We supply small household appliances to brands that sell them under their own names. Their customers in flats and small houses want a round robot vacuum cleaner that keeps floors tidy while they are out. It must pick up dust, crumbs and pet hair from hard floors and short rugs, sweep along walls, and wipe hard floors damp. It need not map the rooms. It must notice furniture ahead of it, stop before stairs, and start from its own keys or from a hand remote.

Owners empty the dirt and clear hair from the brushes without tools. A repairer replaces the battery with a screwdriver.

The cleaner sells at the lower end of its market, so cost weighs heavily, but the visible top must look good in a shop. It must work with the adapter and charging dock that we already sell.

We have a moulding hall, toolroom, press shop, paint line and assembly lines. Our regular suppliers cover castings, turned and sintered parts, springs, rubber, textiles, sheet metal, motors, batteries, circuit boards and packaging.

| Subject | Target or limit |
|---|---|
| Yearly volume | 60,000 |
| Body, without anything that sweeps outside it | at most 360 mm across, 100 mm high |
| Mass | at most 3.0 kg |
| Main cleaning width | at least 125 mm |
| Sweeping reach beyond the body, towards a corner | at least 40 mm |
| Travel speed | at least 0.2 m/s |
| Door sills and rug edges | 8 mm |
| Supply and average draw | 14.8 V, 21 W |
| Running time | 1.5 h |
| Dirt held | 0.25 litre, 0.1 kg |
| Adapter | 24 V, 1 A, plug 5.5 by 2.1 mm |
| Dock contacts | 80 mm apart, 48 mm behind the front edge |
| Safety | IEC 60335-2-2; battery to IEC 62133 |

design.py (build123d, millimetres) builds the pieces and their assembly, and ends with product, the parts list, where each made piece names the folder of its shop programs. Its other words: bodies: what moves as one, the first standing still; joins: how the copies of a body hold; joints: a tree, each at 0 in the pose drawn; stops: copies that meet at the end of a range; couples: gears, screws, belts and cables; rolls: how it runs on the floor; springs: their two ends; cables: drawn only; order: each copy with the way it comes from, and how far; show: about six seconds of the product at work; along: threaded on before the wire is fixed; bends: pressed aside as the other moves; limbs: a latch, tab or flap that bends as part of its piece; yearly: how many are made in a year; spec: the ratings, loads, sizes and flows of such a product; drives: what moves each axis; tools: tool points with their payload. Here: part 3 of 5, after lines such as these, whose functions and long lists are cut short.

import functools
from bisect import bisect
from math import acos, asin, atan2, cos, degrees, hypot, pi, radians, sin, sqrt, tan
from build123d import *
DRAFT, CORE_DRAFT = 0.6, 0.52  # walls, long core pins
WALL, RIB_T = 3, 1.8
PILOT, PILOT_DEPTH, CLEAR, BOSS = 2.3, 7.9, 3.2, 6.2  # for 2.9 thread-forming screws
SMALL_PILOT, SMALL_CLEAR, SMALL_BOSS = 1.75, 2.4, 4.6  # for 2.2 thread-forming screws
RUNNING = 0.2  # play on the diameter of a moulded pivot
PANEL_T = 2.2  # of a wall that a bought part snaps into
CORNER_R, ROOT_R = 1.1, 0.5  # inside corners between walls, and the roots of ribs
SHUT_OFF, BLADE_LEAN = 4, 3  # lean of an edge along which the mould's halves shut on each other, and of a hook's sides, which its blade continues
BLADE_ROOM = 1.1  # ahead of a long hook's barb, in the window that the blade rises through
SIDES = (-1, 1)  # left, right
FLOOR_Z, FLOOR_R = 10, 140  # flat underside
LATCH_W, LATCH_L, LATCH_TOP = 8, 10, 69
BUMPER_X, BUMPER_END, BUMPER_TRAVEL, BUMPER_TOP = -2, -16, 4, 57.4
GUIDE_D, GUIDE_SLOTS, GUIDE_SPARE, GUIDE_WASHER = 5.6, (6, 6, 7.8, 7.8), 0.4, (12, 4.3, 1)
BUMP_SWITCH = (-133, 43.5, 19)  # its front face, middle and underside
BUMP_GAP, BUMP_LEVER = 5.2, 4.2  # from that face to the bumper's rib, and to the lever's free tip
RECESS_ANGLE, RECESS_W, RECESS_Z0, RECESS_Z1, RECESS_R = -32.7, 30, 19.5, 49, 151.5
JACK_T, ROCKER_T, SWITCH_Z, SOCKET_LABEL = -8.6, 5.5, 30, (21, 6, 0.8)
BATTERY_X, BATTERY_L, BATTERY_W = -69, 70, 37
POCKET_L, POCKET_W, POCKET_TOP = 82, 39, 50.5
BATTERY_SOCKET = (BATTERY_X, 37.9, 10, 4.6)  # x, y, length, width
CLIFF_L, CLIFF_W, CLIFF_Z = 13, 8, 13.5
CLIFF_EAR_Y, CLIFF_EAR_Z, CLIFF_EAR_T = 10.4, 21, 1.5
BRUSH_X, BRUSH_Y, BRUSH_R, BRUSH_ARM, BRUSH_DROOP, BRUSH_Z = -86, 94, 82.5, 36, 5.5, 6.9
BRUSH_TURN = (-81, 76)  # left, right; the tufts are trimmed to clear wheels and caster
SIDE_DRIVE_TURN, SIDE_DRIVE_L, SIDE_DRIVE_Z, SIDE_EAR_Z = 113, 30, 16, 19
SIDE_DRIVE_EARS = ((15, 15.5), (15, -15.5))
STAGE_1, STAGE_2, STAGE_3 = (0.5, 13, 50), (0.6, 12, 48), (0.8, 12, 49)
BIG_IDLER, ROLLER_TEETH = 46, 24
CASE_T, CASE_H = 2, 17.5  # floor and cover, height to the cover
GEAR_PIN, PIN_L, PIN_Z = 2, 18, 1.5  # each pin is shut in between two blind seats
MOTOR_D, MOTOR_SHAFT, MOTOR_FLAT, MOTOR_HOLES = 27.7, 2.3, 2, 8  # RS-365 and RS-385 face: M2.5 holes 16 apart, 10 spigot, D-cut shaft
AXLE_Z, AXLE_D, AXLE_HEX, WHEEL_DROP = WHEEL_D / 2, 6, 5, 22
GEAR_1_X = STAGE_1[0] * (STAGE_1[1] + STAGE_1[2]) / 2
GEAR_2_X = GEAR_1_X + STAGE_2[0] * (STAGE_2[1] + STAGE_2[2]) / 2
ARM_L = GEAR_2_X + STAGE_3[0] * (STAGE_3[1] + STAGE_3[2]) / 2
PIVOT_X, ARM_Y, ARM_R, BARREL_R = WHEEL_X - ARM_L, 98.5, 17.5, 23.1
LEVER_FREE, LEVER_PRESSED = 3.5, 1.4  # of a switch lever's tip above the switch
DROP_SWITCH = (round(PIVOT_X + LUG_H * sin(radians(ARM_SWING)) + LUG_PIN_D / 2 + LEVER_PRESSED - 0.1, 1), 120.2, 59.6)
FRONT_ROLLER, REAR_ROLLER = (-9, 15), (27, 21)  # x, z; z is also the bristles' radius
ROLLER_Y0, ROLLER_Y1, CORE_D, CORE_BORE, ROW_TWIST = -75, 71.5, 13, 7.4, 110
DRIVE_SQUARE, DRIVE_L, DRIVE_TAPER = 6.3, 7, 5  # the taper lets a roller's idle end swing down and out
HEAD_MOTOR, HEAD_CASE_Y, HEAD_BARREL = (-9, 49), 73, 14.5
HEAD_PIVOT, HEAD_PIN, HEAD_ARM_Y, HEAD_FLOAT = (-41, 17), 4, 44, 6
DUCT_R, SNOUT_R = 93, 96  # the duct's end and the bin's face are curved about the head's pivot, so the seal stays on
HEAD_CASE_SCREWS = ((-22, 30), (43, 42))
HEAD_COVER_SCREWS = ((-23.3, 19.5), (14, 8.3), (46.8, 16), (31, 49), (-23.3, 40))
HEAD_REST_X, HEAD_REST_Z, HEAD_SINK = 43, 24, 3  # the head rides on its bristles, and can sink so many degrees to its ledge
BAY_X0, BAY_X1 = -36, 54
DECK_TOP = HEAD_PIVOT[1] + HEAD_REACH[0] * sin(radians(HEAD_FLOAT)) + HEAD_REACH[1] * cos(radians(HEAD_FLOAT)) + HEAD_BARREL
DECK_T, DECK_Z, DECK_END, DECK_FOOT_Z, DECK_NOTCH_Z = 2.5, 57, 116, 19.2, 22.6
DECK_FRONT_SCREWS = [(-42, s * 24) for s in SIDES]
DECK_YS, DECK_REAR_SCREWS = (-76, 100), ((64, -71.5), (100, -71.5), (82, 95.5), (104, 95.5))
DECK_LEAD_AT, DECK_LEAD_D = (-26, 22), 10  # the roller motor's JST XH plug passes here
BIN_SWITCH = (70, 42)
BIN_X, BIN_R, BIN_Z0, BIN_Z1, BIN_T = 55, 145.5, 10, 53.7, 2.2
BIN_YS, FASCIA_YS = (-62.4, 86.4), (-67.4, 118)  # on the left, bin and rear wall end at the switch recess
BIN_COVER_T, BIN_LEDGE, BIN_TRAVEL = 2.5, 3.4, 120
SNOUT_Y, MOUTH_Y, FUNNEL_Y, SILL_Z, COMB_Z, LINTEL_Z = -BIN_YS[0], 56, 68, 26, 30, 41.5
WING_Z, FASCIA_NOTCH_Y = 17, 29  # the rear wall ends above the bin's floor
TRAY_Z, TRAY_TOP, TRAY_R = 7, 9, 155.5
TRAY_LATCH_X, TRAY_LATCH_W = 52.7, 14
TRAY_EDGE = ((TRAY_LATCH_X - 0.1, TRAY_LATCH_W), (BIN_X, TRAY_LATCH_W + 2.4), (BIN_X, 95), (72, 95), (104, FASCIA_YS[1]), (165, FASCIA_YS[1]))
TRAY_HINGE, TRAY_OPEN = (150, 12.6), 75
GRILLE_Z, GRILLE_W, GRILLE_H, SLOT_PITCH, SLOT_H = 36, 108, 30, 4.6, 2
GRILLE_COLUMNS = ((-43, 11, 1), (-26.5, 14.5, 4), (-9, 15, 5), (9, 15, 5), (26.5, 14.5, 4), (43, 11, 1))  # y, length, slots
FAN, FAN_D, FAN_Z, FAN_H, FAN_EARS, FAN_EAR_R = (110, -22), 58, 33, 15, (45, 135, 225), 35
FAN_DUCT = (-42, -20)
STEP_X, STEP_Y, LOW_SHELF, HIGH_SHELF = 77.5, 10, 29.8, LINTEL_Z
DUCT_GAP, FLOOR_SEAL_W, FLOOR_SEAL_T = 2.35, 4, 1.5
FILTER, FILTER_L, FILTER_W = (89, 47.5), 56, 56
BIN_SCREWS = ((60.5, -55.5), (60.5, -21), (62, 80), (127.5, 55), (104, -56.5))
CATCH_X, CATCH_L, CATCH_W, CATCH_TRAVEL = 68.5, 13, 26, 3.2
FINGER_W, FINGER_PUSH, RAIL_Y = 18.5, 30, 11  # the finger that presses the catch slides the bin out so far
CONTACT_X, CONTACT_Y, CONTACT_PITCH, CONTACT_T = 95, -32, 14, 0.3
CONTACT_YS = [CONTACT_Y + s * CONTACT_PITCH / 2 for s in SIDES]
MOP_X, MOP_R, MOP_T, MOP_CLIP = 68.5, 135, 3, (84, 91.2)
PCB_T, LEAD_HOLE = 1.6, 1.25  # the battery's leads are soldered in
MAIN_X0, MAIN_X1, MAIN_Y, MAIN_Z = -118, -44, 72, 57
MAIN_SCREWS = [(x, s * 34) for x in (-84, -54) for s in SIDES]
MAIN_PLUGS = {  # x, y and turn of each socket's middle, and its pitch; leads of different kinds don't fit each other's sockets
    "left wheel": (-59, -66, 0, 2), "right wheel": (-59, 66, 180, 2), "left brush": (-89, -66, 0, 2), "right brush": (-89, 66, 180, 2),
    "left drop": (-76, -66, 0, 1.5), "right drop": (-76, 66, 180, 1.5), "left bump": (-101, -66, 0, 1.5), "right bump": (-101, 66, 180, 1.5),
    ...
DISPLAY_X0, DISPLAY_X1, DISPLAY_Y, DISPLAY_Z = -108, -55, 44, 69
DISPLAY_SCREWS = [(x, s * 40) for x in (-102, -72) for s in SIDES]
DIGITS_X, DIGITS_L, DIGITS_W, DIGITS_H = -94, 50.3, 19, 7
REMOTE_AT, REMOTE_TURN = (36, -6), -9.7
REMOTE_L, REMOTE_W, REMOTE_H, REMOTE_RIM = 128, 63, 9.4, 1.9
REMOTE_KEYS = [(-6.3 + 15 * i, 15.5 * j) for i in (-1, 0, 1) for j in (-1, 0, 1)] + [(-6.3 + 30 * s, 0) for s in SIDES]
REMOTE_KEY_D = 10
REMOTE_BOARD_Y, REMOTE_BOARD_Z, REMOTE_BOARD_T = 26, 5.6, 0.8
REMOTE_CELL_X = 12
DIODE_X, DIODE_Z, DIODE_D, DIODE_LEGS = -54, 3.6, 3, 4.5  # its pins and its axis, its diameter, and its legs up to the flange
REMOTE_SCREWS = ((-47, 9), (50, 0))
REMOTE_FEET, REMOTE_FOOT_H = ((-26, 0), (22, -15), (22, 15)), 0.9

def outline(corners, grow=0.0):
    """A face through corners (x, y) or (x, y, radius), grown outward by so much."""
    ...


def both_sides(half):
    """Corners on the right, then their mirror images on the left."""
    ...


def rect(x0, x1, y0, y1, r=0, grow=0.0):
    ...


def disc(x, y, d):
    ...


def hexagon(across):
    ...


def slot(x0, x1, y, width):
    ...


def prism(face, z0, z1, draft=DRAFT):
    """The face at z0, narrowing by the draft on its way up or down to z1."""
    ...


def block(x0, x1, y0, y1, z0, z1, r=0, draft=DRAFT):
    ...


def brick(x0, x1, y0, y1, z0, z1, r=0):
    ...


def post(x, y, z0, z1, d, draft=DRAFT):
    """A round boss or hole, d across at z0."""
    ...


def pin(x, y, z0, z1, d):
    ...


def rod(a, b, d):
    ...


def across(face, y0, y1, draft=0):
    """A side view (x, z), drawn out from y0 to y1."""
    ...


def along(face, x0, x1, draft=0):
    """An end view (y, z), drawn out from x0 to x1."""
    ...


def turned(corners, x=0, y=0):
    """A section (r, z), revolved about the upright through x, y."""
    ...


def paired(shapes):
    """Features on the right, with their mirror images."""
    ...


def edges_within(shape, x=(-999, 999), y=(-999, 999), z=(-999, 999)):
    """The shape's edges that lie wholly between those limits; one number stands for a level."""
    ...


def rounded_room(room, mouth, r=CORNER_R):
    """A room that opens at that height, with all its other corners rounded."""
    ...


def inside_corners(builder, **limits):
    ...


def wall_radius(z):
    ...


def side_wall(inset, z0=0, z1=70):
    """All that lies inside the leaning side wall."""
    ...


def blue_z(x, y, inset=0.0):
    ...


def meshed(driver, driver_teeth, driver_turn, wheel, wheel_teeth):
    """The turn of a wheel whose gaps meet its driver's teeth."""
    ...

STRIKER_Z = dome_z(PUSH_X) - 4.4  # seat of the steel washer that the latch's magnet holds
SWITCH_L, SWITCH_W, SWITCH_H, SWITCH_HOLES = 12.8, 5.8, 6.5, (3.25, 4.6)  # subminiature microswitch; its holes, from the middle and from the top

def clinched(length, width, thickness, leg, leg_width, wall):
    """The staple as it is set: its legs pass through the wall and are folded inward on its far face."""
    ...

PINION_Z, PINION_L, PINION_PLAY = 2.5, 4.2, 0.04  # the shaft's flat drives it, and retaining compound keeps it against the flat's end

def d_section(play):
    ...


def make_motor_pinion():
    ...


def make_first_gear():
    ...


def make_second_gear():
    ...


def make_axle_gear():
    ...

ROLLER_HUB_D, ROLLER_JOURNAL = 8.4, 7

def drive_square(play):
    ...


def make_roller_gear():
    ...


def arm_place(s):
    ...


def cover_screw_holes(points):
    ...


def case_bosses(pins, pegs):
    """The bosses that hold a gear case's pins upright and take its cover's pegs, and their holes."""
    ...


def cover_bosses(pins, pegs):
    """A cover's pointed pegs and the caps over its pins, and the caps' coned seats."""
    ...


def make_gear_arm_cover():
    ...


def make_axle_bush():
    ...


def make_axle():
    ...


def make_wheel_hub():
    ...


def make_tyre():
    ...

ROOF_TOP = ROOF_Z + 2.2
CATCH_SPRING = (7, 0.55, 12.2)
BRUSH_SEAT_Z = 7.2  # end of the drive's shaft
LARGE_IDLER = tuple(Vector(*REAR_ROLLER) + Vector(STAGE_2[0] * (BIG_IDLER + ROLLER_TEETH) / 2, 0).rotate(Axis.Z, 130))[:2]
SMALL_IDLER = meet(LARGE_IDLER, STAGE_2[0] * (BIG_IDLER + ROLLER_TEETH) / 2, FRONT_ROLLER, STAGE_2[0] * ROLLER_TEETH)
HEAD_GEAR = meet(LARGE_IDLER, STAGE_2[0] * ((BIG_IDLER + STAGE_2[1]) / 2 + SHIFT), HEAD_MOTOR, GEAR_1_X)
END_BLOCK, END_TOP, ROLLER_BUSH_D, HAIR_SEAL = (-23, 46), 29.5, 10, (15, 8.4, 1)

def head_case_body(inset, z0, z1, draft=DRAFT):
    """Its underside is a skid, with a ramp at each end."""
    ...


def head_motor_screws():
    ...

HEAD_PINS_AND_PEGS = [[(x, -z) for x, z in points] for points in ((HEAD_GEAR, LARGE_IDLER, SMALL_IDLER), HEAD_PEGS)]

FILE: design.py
def make_roller_gear_case():
    bosses, seats = case_bosses(*HEAD_PINS_AND_PEGS)
    with BuildPart() as case:
        add(head_case_body(0, 0, CASE_H))
        add(head_case_body(1.9, CASE_H, CASE_T), mode=Mode.SUBTRACT)
        add([post(x, -z, 1, CASE_H, SMALL_BOSS + 0.5) for x, z in HEAD_COVER_SCREWS] + bosses)
        bores = ((10.1, [HEAD_MOTOR]), (ROLLER_HUB_D, [FRONT_ROLLER, REAR_ROLLER]), (CLEAR, HEAD_CASE_SCREWS))
        holes = [pin(x, -z, 0, CASE_T, d) for d, points in bores for x, z in points] + seats
        holes += [pin(x, y, 0, CASE_T, 2.7) for x, y in head_motor_screws()] + cover_screw_holes([(x, -z) for x, z in HEAD_COVER_SCREWS])
        add(holes, mode=Mode.SUBTRACT)
    return case.part


def make_roller_gear_cover():
    top, (bosses, seats) = CASE_H + CASE_T, cover_bosses(*HEAD_PINS_AND_PEGS)
    with BuildPart() as cover:
        add(head_case_body(0.2, CASE_H, top, 0) + bosses)
        add(block(HEAD_REST_X - 2.5, HEAD_REST_X + 2.5, -HEAD_REST_Z, -HEAD_REST_Z - 2.2, top, ARM_Y - 1.1 - HEAD_CASE_Y))
        bores = ((ROLLER_JOURNAL, [FRONT_ROLLER, REAR_ROLLER]), (SMALL_CLEAR, HEAD_COVER_SCREWS))
        add([pin(x, -z, CASE_H, top, d) for d, points in bores for x, z in points] + seats, mode=Mode.SUBTRACT)
    return cover.part


CORE_HALF = (ROLLER_Y1 - ROLLER_Y0) / 2
CORE_Z = ROLLER_Y0 + CORE_HALF - HEAD_CASE_Y  # a roller's middle, from the gear case


def make_roller_core():
    with BuildPart() as core:
        add([post(0, 0, 0, s * CORE_HALF, CORE_D, CORE_DRAFT) for s in SIDES])
        add([
            post(0, 0, -CORE_HALF, 0, CORE_BORE, CORE_DRAFT), post(0, 0, CORE_HALF, 0, DRIVE_SQUARE, CORE_DRAFT),
            prism(drive_square(RUNNING), CORE_HALF, CORE_HALF - DRIVE_L)
        ], mode=Mode.SUBTRACT)
    return core.part


def bristle_row(reach, twist, tufts=33):
    """A chevron of tufts on a thin backing that follows the core."""
    length = CORE_HALF - 1.5
    place = lambda z: Rot(0, 0, twist * abs(z) / length) * Pos(CORE_D / 2 + 0.04 - abs(z) * tan(radians(CORE_DRAFT)), 0, z)
    with BuildPart() as row:
        add(Solid.make_loft([place(length * k / 12) * rect(0, 1.3, -1.4, 1.4).outer_wire() for k in range(-12, 13)], ruled=True))
        spots = [place((length - 2) * (2 * k / (tufts - 1) - 1)) for k in range(tufts)]
        add([
            p * Solid.make_cone(0.95, 1.7, sqrt(reach**2 - 1.7**2) - hypot(*tuple(p.position)[:2]) - 0.5, Plane((0.5, 0, 0), z_dir=(1, 0, 0)))
            for p in spots
        ])
    return row.part


def make_front_bristle_row():
    return bristle_row(FRONT_ROLLER[1], -ROW_TWIST)


def make_rear_bristle_row():
    return bristle_row(REAR_ROLLER[1], ROW_TWIST)


def make_roller_bush():
    """Its collar lies on z = 0 to 1.4, its journal points to +z."""
    with BuildPart() as bush:
        add([pin(0, 0, 0, 1.4, 15), post(0, 0, 0, -6, ROLLER_BUSH_D), post(0, 0, 1.4, 11.4, CORE_BORE - RUNNING)])
        add([post(0, 0, -6, 9.5, 4.2)], mode=Mode.SUBTRACT)
    return bush.part


def make_hair_seal():
    return ring(*HAIR_SEAL)


# ---- Deck

LEAF_X, LEAF_Z, LEAF_W = CONTACT_X - 17, DECK_Z + 6.6, 6
BIN_TOP = BIN_Z1 + BIN_COVER_T
BIN_SWITCH_Z = BIN_TOP + LEVER_PRESSED + 0.2


def bin_switch_pocket():
    """The switch goes in from below, up to a ceiling that its terminals pass through."""
    (x, y), ceiling = BIN_SWITCH, BIN_SWITCH_Z + SWITCH_H
    room = lambda grow: rect(x - SWITCH_L / 2, x + SWITCH_L / 2, y - SWITCH_W / 2, y + SWITCH_W / 2, grow=grow)
    return prism(room(1.7), DECK_Z + 1, ceiling + 1.4), [
        prism(room(0.17), DECK_Z - 1, ceiling), brick(x - 5.9, x + 5.9, y - 1, y + 1, ceiling - 1, ceiling + 2)
    ]


def catch_outline(grow):
    return rect(-CATCH_L / 2, CATCH_L / 2, -CATCH_W / 2, CATCH_W / 2, 2, grow)


def deck_notch():
    """The room of the right wheel housing. The front wall's end leans beside it."""
    y, z = 92, 15
    return along(outline([(y - (ROOF_TOP - z) * tan(radians(SHUT_OFF)), z), (130, z), (130, ROOF_TOP), (y, ROOF_TOP)]), -70, 70)

def make_deck():
    top, roof, (left, right) = DECK_TOP + DECK_T, DECK_Z + DECK_T, DECK_YS
    x0, y = BAY_X0 - 1.7, ARM_Y - 0.3
    with BuildPart() as deck:
        add(rounded_room(block(x0, BIN_X + 0.36, -y - 0.3, y + 0.3, DECK_FOOT_Z, top), DECK_FOOT_Z, CORNER_R + DECK_T))
        add(rounded_room(block(x0 + DECK_T, BIN_X + 0.36 - DECK_T, -y + 2, y - 2, DECK_FOOT_Z - 1, DECK_TOP), DECK_FOOT_Z - 1), mode=Mode.SUBTRACT)
        add([*paired([deck_notch()]), brick(0, 70, -100, 100, 15, BIN_Z1 + 0.1)], mode=Mode.SUBTRACT)
        add(block(0, 70, -SNOUT_Y - 0.8, SNOUT_Y + 0.8, BIN_Z1, DECK_Z), mode=Mode.SUBTRACT)
        # The foot that caps the head's pivots, and the roof of the bin's bay
        add([
            brick(HEAD_PIVOT[0] - 5.2, x0 + 1, -HEAD_ARM_Y - 7, HEAD_ARM_Y + 7, DECK_FOOT_Z, DECK_FOOT_Z + DECK_T, 0.5),
            prism(outline([(BIN_X - 1, left, 0.5), (DECK_END, left, 0.5), (DECK_END, right, 8), (BIN_X - 1, right, 0.5)]), DECK_Z, roof, 0)
        ])
        fillet(inside_corners(deck, z=DECK_FOOT_Z + DECK_T) + inside_corners(deck, x=(0, 70), z=roof), CORNER_R)
        ribs = [Pos(9, c) * Rot(0, 0, s * 27) * block(-46, 46, -0.75, 0.75, top - 0.5, top + 2) for c in (-66, -22, 22, 66) for s in SIDES]
        ribs += [block(BIN_X - 1, DECK_END - 1, c - 0.75, c + 0.75, roof - 0.5, roof + 3) for c in (-60, -48, 22, 52, 78)]
        ribs += [block(DECK_END - 3.5, DECK_END - 2, -60, 78, roof - 0.5, roof + 3)]
        pocket, pocket_cuts = bin_switch_pocket()
        add([*ribs, pocket])
        add([post(LEAF_X, c, roof - 0.5, LEAF_Z, SMALL_BOSS + 1.6) for c in CONTACT_YS])
        cuts = paired([block(-50, x0 + 4, HEAD_ARM_Y - 2.5, HEAD_ARM_Y + 2.5, DECK_FOOT_Z - 1, DECK_NOTCH_Z)])
        cuts += [pin(x, c, 18, 23, CLEAR) for x, c in DECK_FRONT_SCREWS] + [pin(x, c, 56, 62, CLEAR) for x, c in DECK_REAR_SCREWS]
        cuts += [*pocket_cuts, pin(*DECK_LEAD_AT, 60, 75, DECK_LEAD_D)]
        # The catch locks behind the shoulders of its hole; the finger follows it along the slot between them
        finger = brick(CATCH_X - 6, CATCH_X + CATCH_L / 2 + FINGER_PUSH, -FINGER_W / 2, FINGER_W / 2, 56, 60, 6)
        cuts += [Pos(CATCH_X, 0) * prism(catch_outline(0.25), 56, 60, 0), finger]
        cuts += [brick(LEAF_X + 7, CONTACT_X + 8.5, c - 4, c + 4, 56, 60) for c in CONTACT_YS]
        cuts += [pin(LEAF_X, c, LEAF_Z, DECK_Z - 1, SMALL_PILOT) for c in CONTACT_YS]
        add(cuts, mode=Mode.SUBTRACT)
    return deck.part


LEAF_SLOPE, LEAF_R, LEAF_BASE, LEAF_TIP = 30, 1.5, (-4, 4.5), 4.5
LEAF_DROP = LEAF_Z - BIN_TOP - CONTACT_T
LEAF_RUN = (LEAF_DROP - (2 * LEAF_R + CONTACT_T) * (1 - cos(radians(LEAF_SLOPE)))) / sin(radians(LEAF_SLOPE))


def make_contact_leaf():
    """It lies on z = 0 round its screw, slopes down to the bin's contact, and turns up again."""
    with BuildPart() as leaf:
        with BuildSketch(Plane.XZ):
            with BuildLine():
                base = Line((LEAF_BASE[0], CONTACT_T / 2), (LEAF_BASE[1], CONTACT_T / 2))
                knee = JernArc(base @ 1, base % 1, LEAF_R + CONTACT_T / 2, -LEAF_SLOPE)
                run = Line(knee @ 1, knee @ 1 + knee % 1 * LEAF_RUN)
                toe = JernArc(run @ 1, run % 1, LEAF_R + CONTACT_T / 2, 2 * LEAF_SLOPE)
                tip = Line(toe @ 1, toe @ 1 + toe % 1 * LEAF_TIP)
            trace(line_width=CONTACT_T)
        extrude(amount=LEAF_W / 2, both=True)
        add(pin(0, 0, -1, 1, SMALL_CLEAR), mode=Mode.SUBTRACT)
    return leaf.part


BIN_CONTACT = (14, 7, CONTACT_T, 6.5, 4)  # length, width, thickness, leg, leg's width


def make_bin_contact():
    with BuildPart() as contact:
        add(clinched(*BIN_CONTACT, BIN_COVER_T))
    return contact.part


# ---- Bin, fan and mop


def bin_plan(grow=0.0, ledge=0.0):
    """With the snout that reaches ahead to the duct, and a ledge so wide on each side."""
    (left, right), x, front = BIN_YS, BIN_X + 0.3, BIN_X - 11
    side = [(x, left), (x, left - ledge, 1)] if ledge else []
    return outline([(front, left), *side, (170, left - ledge), (170, right + ledge), (x, right + ledge, 1), (x, SNOUT_Y), (front, SNOUT_Y)], grow)


def head_swing(r):
    """All that lies within r of the head's pivot; below the pivot its face runs straight down."""
    x, z = HEAD_PIVOT
    arc = Edge.make_three_point_arc(*((x + r * cos(radians(a)), z + r * sin(radians(a))) for a in (0, 20, 40)))
    corners = [arc @ 1, (x, z), (x + r + z * tan(radians(DRAFT)), 0), arc @ 0]
    return across(Face(Wire([arc, *(Edge.make_line(a, b) for a, b in zip(corners, corners[1:]))])), -70, 70)


def bin_mouth():
    """The mouth, with a comb on its sill; the floor latches in the middle gap. It flares ahead for its slide."""
    first = TRAY_LATCH_W / 2 + 1
    comb = [(z, first + 6 * k + y) for k in range(8) for z, y in ((SILL_Z, 0), (COMB_Z, 0), (COMB_Z, 2.6), (SILL_Z, 2.6))]
    view = [(y, z) for z, y in both_sides([*comb, (SILL_Z, MOUTH_Y), (LINTEL_Z - 0.4, MOUTH_Y)])]
    return along(outline(view, 0.3), BIN_X - 26, BIN_X + 3.5, DRAFT)


def fan_screws():
    return [(FAN[0] + FAN_EAR_R * cos(radians(a)), FAN[1] + FAN_EAR_R * sin(radians(a))) for a in FAN_EARS]


def tray_pin_hole(y0, y1, d):
    return rod((TRAY_HINGE[0], y0, TRAY_HINGE[1]), (TRAY_HINGE[0], y1, TRAY_HINGE[1]), d)


KNUCKLE_D, KNUCKLE_YS = 6.4, (8.5, 19, 35)
SHELF_TOP, SPRING_PIN_D = HIGH_SHELF + BIN_T, CATCH_SPRING[0] - 2 * CATCH_SPRING[1] - 0.5


def make_bin():
    (hx, hz), (left, right), inset = TRAY_HINGE, BIN_YS, BIN_T - 0.2
    with BuildPart() as body:
        add(prism(bin_plan(), BIN_Z0, BIN_Z1) & post(0, 0, BIN_Z0, BIN_Z1, 2 * BIN_R))
        add([head_swing(SNOUT_R), bin_mouth()], mode=Mode.SUBTRACT)
        # The dust room from below, the fan's and filter's room from above
        dust = block(BIN_X + 2.3, 170, left + inset, right - inset, BIN_Z0, HIGH_SHELF) & post(0, 0, BIN_Z0, HIGH_SHELF, 2 * (BIN_R - inset))
        dust -= rounded_room(block(STEP_X - 0.2, 180, -70, STEP_Y + BIN_T, 60, LOW_SHELF), 60, CORNER_R + BIN_T)
        add(rounded_room(dust, BIN_Z0), mode=Mode.SUBTRACT)
        clean = prism(bin_plan(-BIN_T - 0.1), BIN_Z1, LOW_SHELF + BIN_T) & post(0, 0, BIN_Z1, LOW_SHELF + BIN_T, 2 * (BIN_R - BIN_T - 0.1))
        shelves = block(30, STEP_X + 2.3, -80, 100, 25, SHELF_TOP), block(60, 180, STEP_Y, 100, 25, SHELF_TOP)
        add(rounded_room(clean.cut(head_swing(SNOUT_R + BIN_T), *shelves), BIN_Z1), mode=Mode.SUBTRACT)
        # Screw bosses, and the catch's housing
        roots = [LOW_SHELF if x > STEP_X and y < STEP_Y else HIGH_SHELF for x, y in BIN_SCREWS]
        adds = [post(x, y, z + 1, BIN_Z1, SMALL_BOSS + 0.5) for (x, y), z in zip(BIN_SCREWS, roots)]
        adds += [post(x, y, LOW_SHELF + 1, FAN_Z + 3, SMALL_BOSS + 0.4) for x, y in fan_screws()]
        adds += [Pos(CATCH_X, 0) * prism(catch_outline(3.3), HIGH_SHELF + 1, BIN_Z1)]
        add(adds)
        fillet(inside_corners(body, y=(left + 10, right), z=SHELF_TOP) + inside_corners(body, y=(left + 10, 6), z=LOW_SHELF + BIN_T), ROOT_R)
        # Hinge knuckles
        for y0, y1 in ((-KNUCKLE_YS[2], -KNUCKLE_YS[1]), (-KNUCKLE_YS[0], KNUCKLE_YS[0]), KNUCKLE_YS[1:]):
            add([tray_pin_hole(y0, y1, KNUCKLE_D), brick(138, hx, y0, y1, hz - 1.2, hz + 1.2) - pin(0, 0, 0, 20, 2 * BIN_R - 2)])
        cuts = [
            rounded_room(Pos(CATCH_X, 0) * prism(catch_outline(1.45), BIN_Z1, SHELF_TOP), BIN_Z1, ROOT_R)
            - post(CATCH_X, 0, SHELF_TOP, SHELF_TOP + 2.5, SPRING_PIN_D),
            block(CATCH_X, CATCH_X + CATCH_L / 2 + 2.05, -1.6, 1.6, BIN_Z1, BIN_Z1 - CATCH_TRAVEL - 1.5),  # the vestige of the catch's gate runs in it
            block(134, 150, FAN_DUCT[0] - DUCT_GAP - 0.15, FAN_DUCT[1] + DUCT_GAP + 0.15, 56, FAN_Z)
        ]
        cuts += [pin(x, y, BIN_Z1, z + 3, SMALL_PILOT) for (x, y), z in zip(BIN_SCREWS, roots)]
        cuts += [pin(x, y, FAN_Z + 3, LOW_SHELF + 1, SMALL_PILOT) for x, y in fan_screws()]
        cuts += [
            brick(
                FILTER[0] - FILTER_L / 2, FILTER[0] + FILTER_L / 2, FILTER[1] - FILTER_W / 2, FILTER[1] + FILTER_W / 2, HIGH_SHELF - 1,
                HIGH_SHELF + 3, 2
            )
        ]
        add(cuts + paired([tray_pin_hole(4.5, 40, 2.96)]), mode=Mode.SUBTRACT)
    return body.part


def over_duct():
    """Where the fan's duct passes the bin's wall."""
    return Rot(0, 0, degrees(asin(sum(FAN_DUCT) / 2 / (BIN_R - 2)))) * Pos(BIN_R - 5, 0, FAN_Z + FAN_H)


def make_bin_cover():
    length, _, t, _, leg = BIN_CONTACT
    with BuildPart() as cover:
        add(prism(bin_plan(0, BIN_LEDGE), BIN_Z1, BIN_TOP, 0) & pin(0, 0, 50, 60, 2 * (BIN_R + 10)))
        add(head_swing(SNOUT_R), mode=Mode.SUBTRACT)
        # The rib that presses the duct's seal
        add(over_duct() * block(1.3, 3.5, -13, 13, BIN_Z1 + 0.5 - FAN_Z - FAN_H, DUCT_GAP))
        cuts = [pin(x, y, 53, 57, SMALL_CLEAR) for x, y in BIN_SCREWS]
        cuts += [pin(x, y, BIN_TOP - 1.2, 57, 4.8) for x, y in BIN_SCREWS]
        cuts += [Pos(CATCH_X, 0) * prism(catch_outline(0.15), 53, 57, 0)]
        cuts += [
            brick(CONTACT_X + s * (length / 2 - 1.1), CONTACT_X + s * (length / 2 + 0.1), y - leg / 2 - 0.1, y + leg / 2 + 0.1, 53, 57)
            for y in CONTACT_YS for s in SIDES
        ]
        add(cuts, mode=Mode.SUBTRACT)
    return cover.part


def make_bin_catch():
    top, foot, seat, front = DECK_Z + DECK_T, SHELF_TOP + CATCH_TRAVEL, SHELF_TOP + CATCH_SPRING[2], -CATCH_L / 2
    with BuildPart() as catch:
        add([prism(catch_outline(0), BIN_Z1, top), prism(catch_outline(1.2), BIN_Z1, foot)])
        chamfer(edges_within(catch.part, z=foot), 0.4)
        # The ramp that lets the bin slide home, and the dish for the fingertip
        add(across(outline([(front - 0.5, DECK_Z - 1.1), (front + 6.1, top + 0.3), (front - 0.5, top + 0.3)]), -20, 20), mode=Mode.SUBTRACT)
        add(block(front - 5, 4.8, -7.5, 7.5, top + 0.5, top - 1.8, 4, 20), mode=Mode.SUBTRACT)
        hollow = prism(catch_outline(-0.4), foot, BIN_Z1 - 1.7) + prism(catch_outline(-1.6), foot, seat)
        add(hollow - post(0, 0, seat, seat - 2.5, SPRING_PIN_D), mode=Mode.SUBTRACT)
    return catch.part


def grille_slots():
    return [
        along(slot(y - (length - SLOT_H) / 2, y + (length - SLOT_H) / 2, GRILLE_Z + SLOT_PITCH * (k - (count - 1) / 2), SLOT_H), 148, 162)
        for y, length, count in GRILLE_COLUMNS for k in range(count)
    ]


def make_bin_fascia():
    (left, right), (y0, y1), z0, z1 = FASCIA_YS, (BIN_YS[0] + 1.5, BIN_YS[1] - 1.5), WING_Z + 0.6, BIN_Z1 - 0.2
    foot, top = wall_radius(WING_Z), wall_radius(BUMPER_TOP)
    with BuildPart() as fascia:
        add(turned([(foot - WALL, WING_Z), (foot, WING_Z + 0.06), (top, BUMPER_TOP - 0.06), (top - WALL, BUMPER_TOP)]))
        add(prism(outline([(100, left), (170, left), (170, right - 0.8), (100, right)]), 0, 70, 0), mode=Mode.INTERSECT)
        add(paired([brick(150, 170, FASCIA_NOTCH_Y - 0.75, FASCIA_NOTCH_Y + 0.75, BUMPER_TOP - 1.4, 60)]), mode=Mode.SUBTRACT)
        # The rim that is welded to the bin and encloses the exhaust
        rim = along(rect(y0, y1, z0, z1, 3), 162, 112, DRAFT) - along(rect(y0, y1, z0, z1, 3, -1.65), 112, 162, DRAFT)
        add((rim & side_wall(1)) - post(0, 0, BIN_Z0, 60, 2 * BIN_R))
        fillet(inside_corners(fascia, z=(z0 - 0.1, z1 + 0.1)), ROOT_R)
        oval = Face(Wire([Edge.make_ellipse(GRILLE_W / 2, GRILLE_H / 2, Plane((0, GRILLE_Z, 0)))]))
        add([along(oval, 140, 165) - side_wall(0.9), *grille_slots()], mode=Mode.SUBTRACT)
    return fascia.part


MOP_HOOK_Z, MOP_HOOK_W, TRAY_BARB_X = 14.2, 8, BIN_X + 0.4
TRAY_SLOPE = ((BIN_R + 1.6, TRAY_Z), (TRAY_R, WING_Z - 1.5))  # r, z of the floor's rim, outside


def make_bin_floor():
    (hx, hz), (cx, cy), rim = TRAY_HINGE, MOP_CLIP, WING_Z - 0.7
    with BuildPart() as floor:
        revolve(
            Plane.XZ * outline([
                (0, TRAY_Z), *TRAY_SLOPE, (TRAY_R, rim), (TRAY_R - 1.9, rim), (BIN_R + 0.9, TRAY_TOP, CORNER_R), (0, TRAY_TOP)
            ]),
            Axis.Z
        )
        add(prism(outline(both_sides(TRAY_EDGE)), TRAY_Z - 1, rim + 1), mode=Mode.INTERSECT)
        add(
            block(141, 170, -KNUCKLE_YS[2] - 0.6, KNUCKLE_YS[2] + 0.6, rim + 1, TRAY_Z - 1) - pin(0, 0, 0, TRAY_TOP + 0.5, 2 * BIN_R - 0.4),
            mode=Mode.SUBTRACT
        )
        knuckle = (KNUCKLE_YS[0] + 0.3, KNUCKLE_YS[1] - 0.3)
        add(
            paired([
                tray_pin_hole(*knuckle, KNUCKLE_D),
                across(
                    outline([
                        (142, TRAY_Z), (hx - 1.5, TRAY_Z), (hx + 2, hz - 1.5), (hx - 2, hz), (hx - KNUCKLE_D / 2 - 0.05, hz), (BIN_R + 0.9, TRAY_TOP),
                        (142, TRAY_TOP)
                    ]),
                    *knuckle
                )
            ])
        )
        # The latch that hooks over the sill, the rib that keeps the front edge on its seal, and the collars for the mop's hooks
        x, half, root = TRAY_LATCH_X, TRAY_LATCH_W / 2, TRAY_TOP - 0.5
        z, barb, rib = SILL_Z + 0.02, TRAY_BARB_X, BIN_X + FLOOR_SEAL_W + 0.5
        latch = outline([(x, root), (x + 1.55, root), (x + 1.75, z), (barb, z), (barb, z + 0.6), (x + 1.4, z + 3.6), (x + 0.4, z + 3.6)])
        add([
            across(latch, -10, 10) & block(45, 65, -half, half, root, z + 4, draft=BLADE_LEAN),
            block(rib, rib + 1.6, BIN_YS[0] + 5, BIN_YS[1] - 5, root, TRAY_TOP + 4.5),
            *paired([block(cx - 5.8, cx + 5.8, cy - 3.4, cy + 3.1, root, MOP_HOOK_Z)])
        ])
        fillet(inside_corners(floor, x=(rib - 1, rib + 3), z=TRAY_TOP), ROOT_R)
        add([
            brick(x + 1.55, barb + BLADE_ROOM, -half - 0.4, half + 0.4, TRAY_Z - 1, TRAY_TOP + 1),
            *paired([block(cx - 4.3, cx + 4.3, cy - 1.8, cy + 1.5, TRAY_Z, MOP_HOOK_Z + 1), tray_pin_hole(5, 60, 3.2)])
        ], mode=Mode.SUBTRACT)
    return floor.part


def floor_seal_edge(inset):
    """Where the bin's foot stands, so far inside: its four corners, and the radius of its back."""
    x, r, (left, right) = BIN_X + inset, BIN_R - 0.2 - inset, (y - s * (inset - 0.4) for s, y in zip(SIDES, BIN_YS))
    return [(sqrt(r**2 - right**2), right), (x, right), (x, left), (sqrt(r**2 - left**2), left)], r


def make_floor_seal():
    """A foam frame on the bin's floor, which the bin's foot squeezes by a third."""
    with BuildPart() as seal:
        with BuildSketch(Plane.XY.offset(TRAY_TOP)):
            for inset, mode in ((0, Mode.ADD), (FLOOR_SEAL_W, Mode.SUBTRACT)):
                corners, r = floor_seal_edge(inset)
                with BuildLine():
                    Polyline(*corners)
                    ThreePointArc(corners[-1], (r, 0), corners[0])
                make_face(mode=mode)
        extrude(amount=FLOOR_SEAL_T)
    return seal.part


# x, z. Its ramp runs on into the bin's face, up which the air carries what it gathers.
SCRAPER = ((67.8, TRAY_Z), (BIN_X, TRAY_Z), (47.6, 0.8), (48.3, 0.1), (BIN_X + 1.2, TRAY_Z - 1.5), (67.8, TRAY_Z - 1.5))
SCRAPER_L = 152


def make_scraper_lip():
    with BuildPart() as lip:
        extrude(Plane.XZ * outline(SCRAPER), amount=SCRAPER_L / 2, both=True)
    return lip.part


def make_mop_plate():
    (cx, cy), z0, z, half = MOP_CLIP, MOP_T, MOP_HOOK_Z + 0.1, MOP_HOOK_W / 2
    edge = both_sides([(MOP_X - 0.3, 95), (76, 95), (94, 109), (160, 109)])
    with BuildPart() as plate:
        revolve(Plane.XZ * outline([(0, z0), (MOP_R + 5, z0, 9), (MOP_R + 9.5, TRAY_Z - 0.7), (MOP_R + 9.52, TRAY_Z), (0, TRAY_Z)]), Axis.Z)
        add(prism(outline(edge), TRAY_Z + 0.5, z0 - 0.5, 2), mode=Mode.INTERSECT)
        add(prism(outline(edge, -2), TRAY_Z, z0 + 1.9, 0) & pin(0, 0, 0, 9, 2 * MOP_R + 6), mode=Mode.SUBTRACT)
        hook = outline([
            (cy + 0.1, z0 + 1), (cy + 1.2, z0 + 1), (cy + 1.3, z), (cy + 2.15, z), (cy + 2.15, z + 0.5), (cy + 1.1, z + 2.2), (cy + 0.3, z + 2.2)
        ])
        # Two hooks, and two finger tabs at the rear
        add(
            paired([
                along(hook, cx - 5, cx + 5) & block(cx - half, cx + half, cy - 5, cy + 5, z0 + 1, 20, draft=BLADE_LEAN),
                brick(MOP_R + 3, MOP_R + 10.2, 17, 25, TRAY_Z - 2, TRAY_Z, 1)
            ])
        )
        add(paired([brick(cx - half - 0.3, cx + half + 0.3, cy + 1.2, cy + 2.8, z0 - 1, z0 + 2.5)]), mode=Mode.SUBTRACT)
    return plate.part


MOP_Y = 94


def make_mop_pad():
    with BuildPart() as pad:
        with BuildSketch():
            Circle(MOP_R)
            with Locations((MOP_X, 0)):
                Rectangle(MOP_R, 2 * MOP_Y, align=(Align.MIN, Align.CENTER), mode=Mode.INTERSECT)
        extrude(amount=MOP_T)
    return pad.part


FILTER_H, FILTER_WALL, FAN_PAD = 8.5, 1.5, (48, 28, 1)


def make_filter_frame():
    """Its flange lies under z = 0. It is soft, and seals and holds by being larger than its opening."""
    x, y, squeeze = FILTER_L / 2, FILTER_W / 2, 0.3
    with BuildPart() as frame:
        add([prism(rect(-x, x, -y, y, 2, squeeze), 0, FILTER_H), brick(-x - 2, x + 2, -y - 2, y + 2, -1.5, 0, 3)])
        add(block(-x + FILTER_WALL, x - FILTER_WALL, -y + FILTER_WALL, y - FILTER_WALL, FILTER_H, 0, 0.6), mode=Mode.SUBTRACT)
        add([brick(-x + 2.5, x - 2.5, s * 1.2, s * (y - 2.5), -2, 1, 1) for s in SIDES], mode=Mode.SUBTRACT)
        # The tab that it is pulled out by
        add(block(-9, 9, -0.9, 0.9, -1, -14, 0.5))
    return frame.part


def make_filter():
    x, y, folds = FILTER_L / 2 - FILTER_WALL - 0.12, FILTER_W / 2 - FILTER_WALL - 0.35, 16
    zigzag = [(-x + x * k / folds, (FILTER_H - 2.5) * (k % 2)) for k in range(2 * folds + 1)]
    with BuildPart() as pleats:
        extrude(Plane.XZ * outline(zigzag + [(u, z + 2) for u, z in reversed(zigzag)]), amount=y, both=True)
        add([brick(-x + 0.5, x - 0.5, s * (y - 0.5), s * (y + 0.23), 0, FILTER_H - 0.5) for s in SIDES])
    return pleats.part


def make_fan_pad():
    return ring(*FAN_PAD)


DUCT_HALF, DUCT_BAND, DUCT_SEAL_T = (FAN_DUCT[1] - FAN_DUCT[0]) / 2, 3.3, 3
DUCT_SEAL = both_sides([(0, DUCT_HALF), (-FAN_H - 0.5, DUCT_HALF), (-FAN_H - 0.5, DUCT_HALF + DUCT_BAND), (DUCT_BAND, DUCT_HALF + DUCT_BAND)])
BATTERY_PAD = (24, 40, 2.2)


def make_duct_seal():
    """A horseshoe round the fan's duct; x points up."""
    with BuildPart() as seal:
        extrude(outline(DUCT_SEAL), amount=DUCT_SEAL_T, dir=(0, 0, 1))
    return seal.part


def make_battery_pad():
    with BuildPart() as pad:
        with BuildSketch():
            RectangleRounded(*BATTERY_PAD[:2], 0.5)
        extrude(amount=BATTERY_PAD[2])
    return pad.part


# ---- Remote


def remote_oval(inset, z):
    return Face(Wire([Edge.make_ellipse(REMOTE_L / 2 - inset, REMOTE_W / 2 - inset, Plane((0, 0, z)))]))


def remote_place():
    """It lies on its three feet on the lid."""
    flat = Pos(*REMOTE_AT) * Rot(0, 0, REMOTE_TURN)
    a, b, c = (Vector(p.X, p.Y, blue_z(p.X, p.Y)) for p in ((flat * Pos(*foot)).position for foot in REMOTE_FEET))
    up = (b - a).cross(c - a).normalized()
    ahead = Vector(1, 0).rotate(Axis.Z, REMOTE_TURN)
    middle = Vector(*REMOTE_AT, a.Z - ((REMOTE_AT[0] - a.X) * up.X + (REMOTE_AT[1] - a.Y) * up.Y) / up.Z)
    return Plane(middle + up * (REMOTE_FOOT_H + 0.03), ahead - up * ahead.dot(up), up).location


KEYPAD_Z = REMOTE_BOARD_Z + REMOTE_BOARD_T
FACE_Z, REMOTE_BOSS_Z = KEYPAD_Z + 1.1, 3.2
REMOTE_GATE_X = 57  # the stud that takes the face's gate hangs free behind the board


def diode_hole(reach=1):
    return rod((-REMOTE_L / 2 - reach, 0, DIODE_Z), (-REMOTE_L / 2 + 5, 0, DIODE_Z), DIODE_D + 0.2)


def make_remote_base():
    with BuildPart() as base:
        loft([remote_oval(inset, z) for inset, z in ((3.6, 0), (1.5, 0.8), (0.3, 2.8), (0, REMOTE_H))], ruled=True)
        loft([remote_oval(inset, z) for inset, z in ((4, 1.5), (2.1, 3.2), (REMOTE_RIM, REMOTE_H))], ruled=True, mode=Mode.SUBTRACT)
        # Feet, screw bosses, and the posts and ribs that hold the board
        add([turned([(0, -REMOTE_FOOT_H), (0.6, -REMOTE_FOOT_H), (2, 0.2), (0, 0.2)], x, y) for x, y in REMOTE_FEET])
        add([post(x, y, 1, REMOTE_BOSS_Z, 7.4) for x, y in REMOTE_SCREWS])
        add([post(x, s * y, 1, REMOTE_BOARD_Z, 2.6) for x, y in ((-36, 12), (-14, 8), (-14, 22), (14, 22), (38, 15)) for s in SIDES])
        add(paired([block(16, 17.2, REMOTE_BOARD_Y + 0.05, 28.9, 2.4, KEYPAD_Z)]))
        add([pin(x, y, -1, 4, SMALL_CLEAR) for x, y in REMOTE_SCREWS] + [pin(x, y, -1, 1.6, 4.6) for x, y in REMOTE_SCREWS], mode=Mode.SUBTRACT)
        add(post(REMOTE_CELL_X, 0, 1.6, 1, 25, 45), mode=Mode.SUBTRACT)  # under the coin cell
        add(diode_hole(), mode=Mode.SUBTRACT)
    return base.part


def make_remote_face():
    with BuildPart() as face:
        extrude(remote_oval(REMOTE_RIM + 0.2, FACE_Z), amount=REMOTE_H + 0.1 - FACE_Z)
        # Screw bosses, and the studs that hold the board down
        add([post(x, y, FACE_Z, REMOTE_BOSS_Z, SMALL_BOSS) for x, y in REMOTE_SCREWS] + [post(REMOTE_GATE_X, 0, FACE_Z, REMOTE_BOSS_Z, 2)])
        add(paired([post(x, y, FACE_Z, KEYPAD_Z, 2.4) for x, y in ((-14, REMOTE_BOARD_Y - 1.3), (REMOTE_CELL_X, REMOTE_BOARD_Y - 1.3), (34, 7))]))
        add(
            [pin(x, y, 0, 12, REMOTE_KEY_D + 0.5) for x, y in REMOTE_KEYS] + [pin(x, y, 0, 8.65, SMALL_PILOT) for x, y in REMOTE_SCREWS],
            mode=Mode.SUBTRACT
        )
    return face.part


def make_remote_keypad():
    r, top = REMOTE_KEY_D / 2, REMOTE_H + 2.2
    with BuildPart() as keypad:
        extrude(Pos(0, 0, KEYPAD_Z) * outline(both_sides([(-43, 5, 3), (-28, 22.5, 4), (16, 22.5, 4), (31, 5, 3)]), 0.7), amount=FACE_Z - KEYPAD_Z)
        add([turned([(0, FACE_Z), (r, FACE_Z), (r - 0.1, top - 0.3, 1.2), (0, top)], x, y) for x, y in REMOTE_KEYS])
        add([pin(x, y, KEYPAD_Z, KEYPAD_Z + 0.5, REMOTE_KEY_D + 3) for x, y in REMOTE_KEYS], mode=Mode.SUBTRACT)  # the keys' webs and travel
    return keypad.part


# ---- Boards

MAIN_EDGE = both_sides([(MAIN_X0, MAIN_Y - 11), (MAIN_X0 + 11, MAIN_Y), (MAIN_X1, MAIN_Y)])
DISPLAY_EDGE = both_sides([(DISPLAY_X0, DISPLAY_Y), (DISPLAY_X1, DISPLAY_Y)])
REMOTE_EDGE = both_sides([(-56, 7), (-47, 16), (-20, REMOTE_BOARD_Y), (20, REMOTE_BOARD_Y), (44, 17)])


def board(edge, thickness, holes, d):
    with BuildPart() as pcb:
        extrude(outline(edge), amount=thickness)
        add([pin(x, y, 0, thickness, d) for x, y in holes], mode=Mode.SUBTRACT)
    return pcb.part


def make_main_board():
    x, y, _, pitch = MAIN_PLUGS["battery"]
    with BuildPart() as pcb:
        add(board(MAIN_EDGE, PCB_T, MAIN_SCREWS, CLEAR))
        add([pin(x, y + k * pitch, 0, PCB_T, LEAD_HOLE) for k in (-1, 0, 1)], mode=Mode.SUBTRACT)
    return pcb.part


def make_display_board():
    return board(DISPLAY_EDGE, PCB_T, DISPLAY_SCREWS, CLEAR)


def make_remote_board():
    return board(REMOTE_EDGE, REMOTE_BOARD_T, REMOTE_SCREWS[:1], SMALL_BOSS + 0.2)


# ---- Bought parts


def screw(d, length, head, height, tapping=True):
    tip = 0.8 * d if tapping else 0.12 * d
    with BuildPart() as part:
        revolve(
            Plane.XZ * outline([
                (0, -length), (0.1 * d if tapping else 0.38 * d, -length), (d / 2, tip - length), (d / 2, 0), (head / 2, 0),
                (head / 2, 0.55 * height), (0.32 * head, height), (0, height)
            ]),
            Axis.Z
        )
        add([Rot(0, 0, a) * brick(-0.27 * head, 0.27 * head, -0.06 * head, 0.06 * head, 0.45 * height, height) for a in (0, 90)], mode=Mode.SUBTRACT)
    return part.part


def ring(outer, bore, height):
    with BuildPart() as part:
        Cylinder(outer / 2, height, align=(Align.CENTER, Align.CENTER, Align.MIN))
        Hole(bore / 2)
    return part.part


def dowel(d, length):
    with BuildPart() as part:
        Cylinder(d / 2, length, align=(Align.CENTER, Align.CENTER, Align.MIN))
        chamfer(part.edges().filter_by(GeomType.CIRCLE), d / 10)
    return part.part


def can_motor(length, encoder):
    """Its face lies on z = 0, its shaft points to +z."""
    with BuildPart() as motor:
        revolve(
            Plane.XZ * outline([
                (0, 1.9), (5, 1.9), (5, 0), (MOTOR_D / 2, 0, 1), (MOTOR_D / 2, -length, 1), (5, -length), (5, -length - 2), (0, -length - 2)
            ]),
            Axis.Z
        )
        add([brick(-0.25, 0.25, s * 9, s * 11.8, -length - 4, -length + 1) for s in SIDES])
        if encoder:
            add([pin(0, 0, -length - 2, -length - 3.2, 25), brick(-11.5, -7.5, -5, 5, -length - 8, -length - 3)])
        cuts = [pin(0, 0, 3, -length - 10, MOTOR_SHAFT + 0.04), pin(0, 0, -5, 4 - length, 19.4)]
        cuts += [pin(0, s * MOTOR_HOLES, 0, -4, 2.5) for s in SIDES]
        add(cuts + [brick(s * 9, s * 15, -3, 3, 6 - length, 9 - length) for s in SIDES], mode=Mode.SUBTRACT)
    return motor.part


def motor_rotor(length, encoder):
    with BuildPart() as rotor:
        add([pin(0, 0, PINION_Z, -length - (6.5 if encoder else 2), MOTOR_SHAFT), pin(0, 0, -5.1, 4.1 - length, 18.6)])
        add(prism(d_section(0), PINION_Z, PINION_Z + PINION_L, 0))
        if encoder:
            add(pin(0, 0, -length - 4, -length - 6.5, 13))
    return rotor.part


def make_side_drive():
    ear = SIDE_EAR_Z - SIDE_DRIVE_Z
    with BuildPart() as drive:
        extrude(slot(0, SIDE_DRIVE_L, 0, 23), amount=9)
        add([brick(x - 3.5, x + 3.5, 0, y + 3.5 * y / abs(y), ear, ear + 2.2, 3) for x, y in SIDE_DRIVE_EARS])
        add([pin(SIDE_DRIVE_L, 0, 9, 34, 24.4), pin(SIDE_DRIVE_L, 0, 34, 35.5, 7)])
        add([brick(SIDE_DRIVE_L - 1, SIDE_DRIVE_L + 1, s * 8.6, s * 9, 33, 37) for s in SIDES])
        add([pin(0, 0, 0, 7.5, 8.06), pin(0, 0, 2, 6, 19)] + [pin(x, y, 0, 6, CLEAR) for x, y in SIDE_DRIVE_EARS], mode=Mode.SUBTRACT)
    return drive.part


def make_side_drive_shaft():
    end = BRUSH_SEAT_Z - SIDE_DRIVE_Z
    with BuildPart() as shaft:
        add([pin(0, 0, -0.9, 7.4, 8), pin(0, 0, 2.1, 5.9, 18), prism(hexagon(AXLE_HEX), -0.9, end, 0)])
    return shaft.part


def make_fan():
    y0, y1 = (y - FAN[1] for y in FAN_DUCT)
    duct = lambda inset: outline([
        (0, y0 + inset), (sqrt(BIN_R**2 - FAN_DUCT[0] ** 2) - FAN[0] - 0.6 + inset, y0 + inset),
        (sqrt(BIN_R**2 - FAN_DUCT[1] ** 2) - FAN[0] - 0.6 + inset, y1 - inset), (0, y1 - inset)
    ])
    with BuildPart() as fan:
        add([pin(0, 0, 0, FAN_H, FAN_D), prism(duct(0), 0, FAN_H, 0)])
        add([Rot(0, 0, a) * brick(FAN_D / 2 - 4, FAN_EAR_R + 3, -3, 3, 3, 5, 2.9) for a in FAN_EARS])
        cuts = [pin(0, 0, 1.2, FAN_H - 1.2, FAN_D - 2.4), prism(duct(1.2), 1.2, FAN_H - 1.2, 0), pin(0, 0, 5, FAN_H, 32)]
        add(cuts + [pin(x - FAN[0], y - FAN[1], 0, 6, SMALL_CLEAR) for x, y in fan_screws()], mode=Mode.SUBTRACT)
        add(pin(0, 0, 1, 8, 16))
        add([pin(0, 0, 2, 8, 3.06), pin(0, 0, 2, 3.2, 5)], mode=Mode.SUBTRACT)
    return fan.part


def make_fan_impeller():
    with BuildPart() as impeller:
        revolve(
            Plane.XZ * outline([
                (0, 2.1), (2.3, 2.1), (2.3, 3.1), (1.5, 3.1), (1.5, 8.3), (8.6, 8.3), (8.6, 2), (25.5, 2), (25.5, 3), (9.8, 3), (9.8, 9.5, 2),
                (0, 10.3)
            ]),
            Axis.Z
        )
        add([
            Rot(0, 0, 40 * k) * prism(outline([(13, 0), (20, -3, 14), (22.5, -11), (23.4, -10.6), (20.8, -2.3, 15), (13.3, 0.9)]), 2.5, FAN_H - 2, 0)
            for k in range(9)
        ])
    return impeller.part


def make_battery():
    cell = BATTERY_W / 2
    with BuildPart() as pack:
        with BuildSketch(Plane.XZ):
            with GridLocations(cell, cell, 2, 2):
                Circle(cell / 2)
            Rectangle(BATTERY_W - 3, cell)
            Rectangle(cell, BATTERY_W - 3)
        extrude(amount=BATTERY_L / 2, both=True)
    return pack.part


def make_microswitch():
    """Its top lies on z = 0 and its button points to +z."""
    with BuildPart() as switch:
        Box(SWITCH_L, SWITCH_W, SWITCH_H, align=(Align.CENTER, Align.CENTER, Align.MAX))
        add([brick(x - 0.45, x + 0.45, -0.2, 0.2, -SWITCH_H - 3.2, -SWITCH_H) for x in (-5.08, 0, 5.08)])
        add(
            [
                across(disc(s * SWITCH_HOLES[0], -SWITCH_HOLES[1], 2), -3, 3) for s in SIDES
            ] + [brick(-0.65, 0.65, -1.5, 1.5, -2.8, 0), brick(-6, -5.85, -2, 2, -2, 0)],
            mode=Mode.SUBTRACT
        )
    return switch.part


BUTTON_OUT = 0.8


def switch_lever(tip):
    """The lever with the button under it, its tip so far above the switch."""
    strip = [
        (-6, -2), (-5.85, -2), (-5.85, BUTTON_OUT), (1, BUTTON_OUT), (9.5, tip - 0.15), (9.45, tip), (0.97, BUTTON_OUT + 0.15),
        (-6, BUTTON_OUT + 0.15)
    ]
    with BuildPart() as lever:
        extrude(Plane.XZ * outline(strip), amount=2, both=True)
        add(brick(-0.6, 0.6, -1.45, 1.45, -0.5, BUTTON_OUT))
    return lever.part


def make_switch_lever():
    return switch_lever(LEVER_FREE)


def make_raised_switch_lever():
    """It closes after 2.5 of the bumper's travel at most, and springs for the rest."""
    return switch_lever(BUMP_LEVER)


def make_pressed_switch_lever():
    """The bin's cover holds it 1.9 down from free; the last 0.6 of that is drawn as overlap."""
    return switch_lever(LEVER_PRESSED + 0.8)


def make_infrared_sensor():
    """An emitter and a receiver in one holder, looking to -z from z = 0."""
    with BuildPart() as sensor:
        Box(CLIFF_W, CLIFF_L, 9, align=(Align.CENTER, Align.CENTER, Align.MIN))
        add([pin(0, s * 2.7, 0, -0.6, 4.6) for s in SIDES] + [brick(-2, 2, -4, 4, 9, 12)])
    return sensor.part

def make_cliff_sensor():
    holder, z, r = make_infrared_sensor(), CLIFF_EAR_Z - CLIFF_Z, SMALL_BOSS / 2
    with BuildPart() as sensor:
        add([holder, brick(-r, r, 0, CLIFF_EAR_Y + r, z, z + CLIFF_EAR_T, r - 0.2)])
        add(pin(0, CLIFF_EAR_Y, z, z + CLIFF_EAR_T, SMALL_CLEAR), mode=Mode.SUBTRACT)
    return sensor.part


def make_infrared_receiver():
    with BuildPart() as receiver:
        add([pin(0, 0, -2.5, 0.5, 10), brick(-2.5, 2.5, -3, 3, 0, 1.6, 1), brick(-1.5, 1.5, -3.5, 3.5, -5.5, -2)])
    return receiver.part


def make_infrared_diode():
    """It lies under the remote's board and looks out of the nose."""
    flange, r = DIODE_X - DIODE_LEGS, DIODE_D / 2
    with BuildPart() as diode:
        add(Pos(flange, 0, DIODE_Z) * Rot(0, -90, 0) * turned([(0, 0), (r + 0.4, 0), (r + 0.4, 1), (r, 1), (r, 5.3, r - 0.05), (0, 5.3)]))
        leg = outline([
            (flange - 0.5, DIODE_Z - 0.25), (DIODE_X + 0.25, DIODE_Z - 0.25, 1), (DIODE_X + 0.25, REMOTE_BOARD_Z), (DIODE_X - 0.25, REMOTE_BOARD_Z),
            (DIODE_X - 0.25, DIODE_Z + 0.25, 0.5), (flange - 0.5, DIODE_Z + 0.25)
        ])
        add(paired([across(leg, 1.02, 1.52)]))
    return diode.part


def make_led_display():
    with BuildPart() as digits:
        Box(DIGITS_W, DIGITS_L, DIGITS_H, align=(Align.CENTER, Align.CENTER, Align.MIN))
    return digits.part


def snap_in_body(length, width, depth, wing):
    """A body under z = 0 with a wing at each end of x, whose barb catches behind the wall that it is pushed through."""
    half, catch = length / 2, -PANEL_T - 0.05
    view = [(-0.7, -9), (0, -9), (0.55, catch - 0.35), (0.55, catch), (-0.05, catch), (-0.05, -1.5), (-0.7, -1.5)]
    body = brick(-half, half, -width / 2, width / 2, -depth, 0)
    body -= [brick(s * (half - 1.5), s * (half + 1), -wing / 2 - 0.4, wing / 2 + 0.4, -8.5, -1) for s in SIDES]
    return body + [across(outline([(s * (half + x), z) for x, z in view]), -wing / 2, wing / 2) for s in SIDES]


def make_push_latch():
    with BuildPart() as latch:
        add([snap_in_body(LATCH_L, LATCH_W, 10.5, 4), brick(-5.7, 5.7, -4.7, 4.7, 0, 0.6)])
        add(pin(0, 0, -8.5, 1, 6.1), mode=Mode.SUBTRACT)
    return latch.part


SOCKET_DEPTH, PLUG_OUT = 10.5, 8


def make_battery_socket():
    length, width = BATTERY_SOCKET[2:]
    with BuildPart() as socket:
        add([snap_in_body(length, width, SOCKET_DEPTH, 2.6), prism(rect(-length / 2, length / 2, -width / 2, width / 2, grow=0.7), 0, 0.8, 0)])
        add(brick(-3.05, 3.05, -1.55, 1.55, -SOCKET_DEPTH, -4), mode=Mode.SUBTRACT)
    return socket.part


def make_battery_plug():
    length, width = BATTERY_SOCKET[2:]
    with BuildPart() as plug:
        add([
            brick(-3, 3, -1.5, 1.5, -SOCKET_DEPTH, -4.5),
            brick(-length / 2, length / 2, -width / 2, width / 2, -SOCKET_DEPTH - PLUG_OUT, -SOCKET_DEPTH, 0.5)
        ])
    return plug.part


def make_push_latch_plunger():
    with BuildPart() as plunger:
        add(pin(0, 0, -6.5, STRIKER_Z - 0.8 - LATCH_TOP, 6))
    return plunger.part


def make_rocker():
    with BuildPart() as rocker:
        add([snap_in_body(13.2, 9, 10, 5), brick(-7.5, 7.5, -5.2, 5.2, 0, 1.5, 0.6)])
        add([brick(x - 0.25, x + 0.25, -1.8, 1.8, -15, -10) for x in (-4, 1)])
        extrude(Plane.XZ * outline([(-5.3, 1.5), (5.3, 1.5), (5.3, 2), (0, 2.3), (-5, 4.4)]), amount=3.4, both=True)
    return rocker.part


def make_jack():
    with BuildPart() as jack:
        revolve(
            Plane.XZ * outline([
                (0, -13), (3.25, -13), (3.25, -8), (4, -8), (4, 0), (5, 0), (5, 2), (2.85, 2), (2.85, -7), (1, -7), (1, 0.5), (0, 1)
            ]),
            Axis.Z
        )
    return jack.part


def make_jack_nut():
    with BuildPart() as nut:
        extrude(hexagon(13), amount=4)
        Hole(4)
    return nut.part


# ---- Where the copies stand


def down(x, y, z):
    """A screw that is driven from above."""
    return Pos(x, y, z)


def up(x, y, z):
    """A screw that is driven from below, or a switch that faces down."""
    return Pos(x, y, z) * Rot(180, 0, 0)


def pointing(at, way):
    return Plane(at, z_dir=way).location


def in_recess(t, z=0):
    return Rot(0, 0, RECESS_ANGLE) * Plane((RECESS_R + z, t, SWITCH_Z), (0, 1, 0), (1, 0, 0)).location


def lying_switch(seat, s, way):
    """A switch on its side that faces ahead; its lever's tip points outboard (1) or inboard (-1)."""
    x, y, z = seat
    return Plane((x, s * y, z + SWITCH_W / 2), (0, s * way, 0), (-1, 0, 0)).location


def brush_place(side, z=0):
    return Pos(BRUSH_X, SIDES[side] * BRUSH_Y, z) * Rot(0, 0, BRUSH_TURN[side])


def head_mesh(driver, driver_teeth, driver_turn, wheel, wheel_teeth):
    return meshed((driver[0], -driver[1]), driver_teeth, driver_turn, (wheel[0], -wheel[1]), wheel_teeth)


FIRST_TURN = meshed((0, 0), STAGE_1[1], 0, (GEAR_1_X, 0), STAGE_1[2])
SECOND_TURN = meshed((GEAR_1_X, 0), STAGE_2[1], FIRST_TURN, (GEAR_2_X, 0), STAGE_2[2])
AXLE_TURN = meshed((GEAR_2_X, 0), STAGE_3[1], SECOND_TURN, (ARM_L, 0), STAGE_3[2])
HEAD_GEAR_TURN = head_mesh(HEAD_MOTOR, STAGE_1[1], 0, HEAD_GEAR, STAGE_1[2])
LARGE_TURN = head_mesh(HEAD_GEAR, STAGE_2[1], HEAD_GEAR_TURN, LARGE_IDLER, BIG_IDLER)
SMALL_TURN = head_mesh(LARGE_IDLER, BIG_IDLER, LARGE_TURN, SMALL_IDLER, ROLLER_TEETH)
ROLLERS = (
    (FRONT_ROLLER, head_mesh(SMALL_IDLER, ROLLER_TEETH, SMALL_TURN, FRONT_ROLLER, ROLLER_TEETH)),
    (REAR_ROLLER, head_mesh(LARGE_IDLER, BIG_IDLER, LARGE_TURN, REAR_ROLLER, ROLLER_TEETH))
)
ARMS = [arm_place(s) for s in SIDES]
BIN_SWITCH_PLACE = up(*BIN_SWITCH, BIN_SWITCH_Z) * Rot(0, 0, 180)
SWITCH_SCREWS = [(x + SWITCH_HOLES[1], s * (y + SWITCH_HOLES[0]), z + SWITCH_W) for x, y, z in (BUMP_SWITCH, DROP_SWITCH) for s in SIDES]
SOCKET_AT = (*BATTERY_SOCKET[:2], POCKET_TOP + PANEL_T)
BOARD_TOP, DISPLAY_TOP = MAIN_Z + PCB_T, DISPLAY_Z + PCB_T
BATTERY_Z = FLOOR_Z + 2 + BATTERY_W / 2
REMOTE = remote_place()

if __name__ == "__main__":
    long_screw, short_screw = (screw(2.9, length, 5.5, 2.41) for length in (9.5, 6.5))
    small_screw, case_screw = (screw(2.2, length, 4.2, 1.83) for length in (6.5, 9.5))
    motor_screw, hub_screw = (screw(2.5, length, 5, 2.1, False) for length in (5, 8))
    board_screw, hinge_screw, switch_screw = screw(2.6, 7, 4.9, 2.16), screw(2.2, 8, 4.2, 1.83), screw(1.9, 10, 3.6, 1.58)
    washer, guide_washer, gear_pin = ring(9, 4.3, 0.8), ring(*GUIDE_WASHER), dowel(GEAR_PIN, PIN_L)
    pinion, first_gear, second_gear = make_motor_pinion(), make_first_gear(), make_second_gear()
    axle_gear, roller_gear = make_axle_gear(), make_roller_gear()
    arm_cover, bush, axle, hub, tyre = make_gear_arm_cover(), make_axle_bush(), make_axle(), make_wheel_hub(), make_tyre()
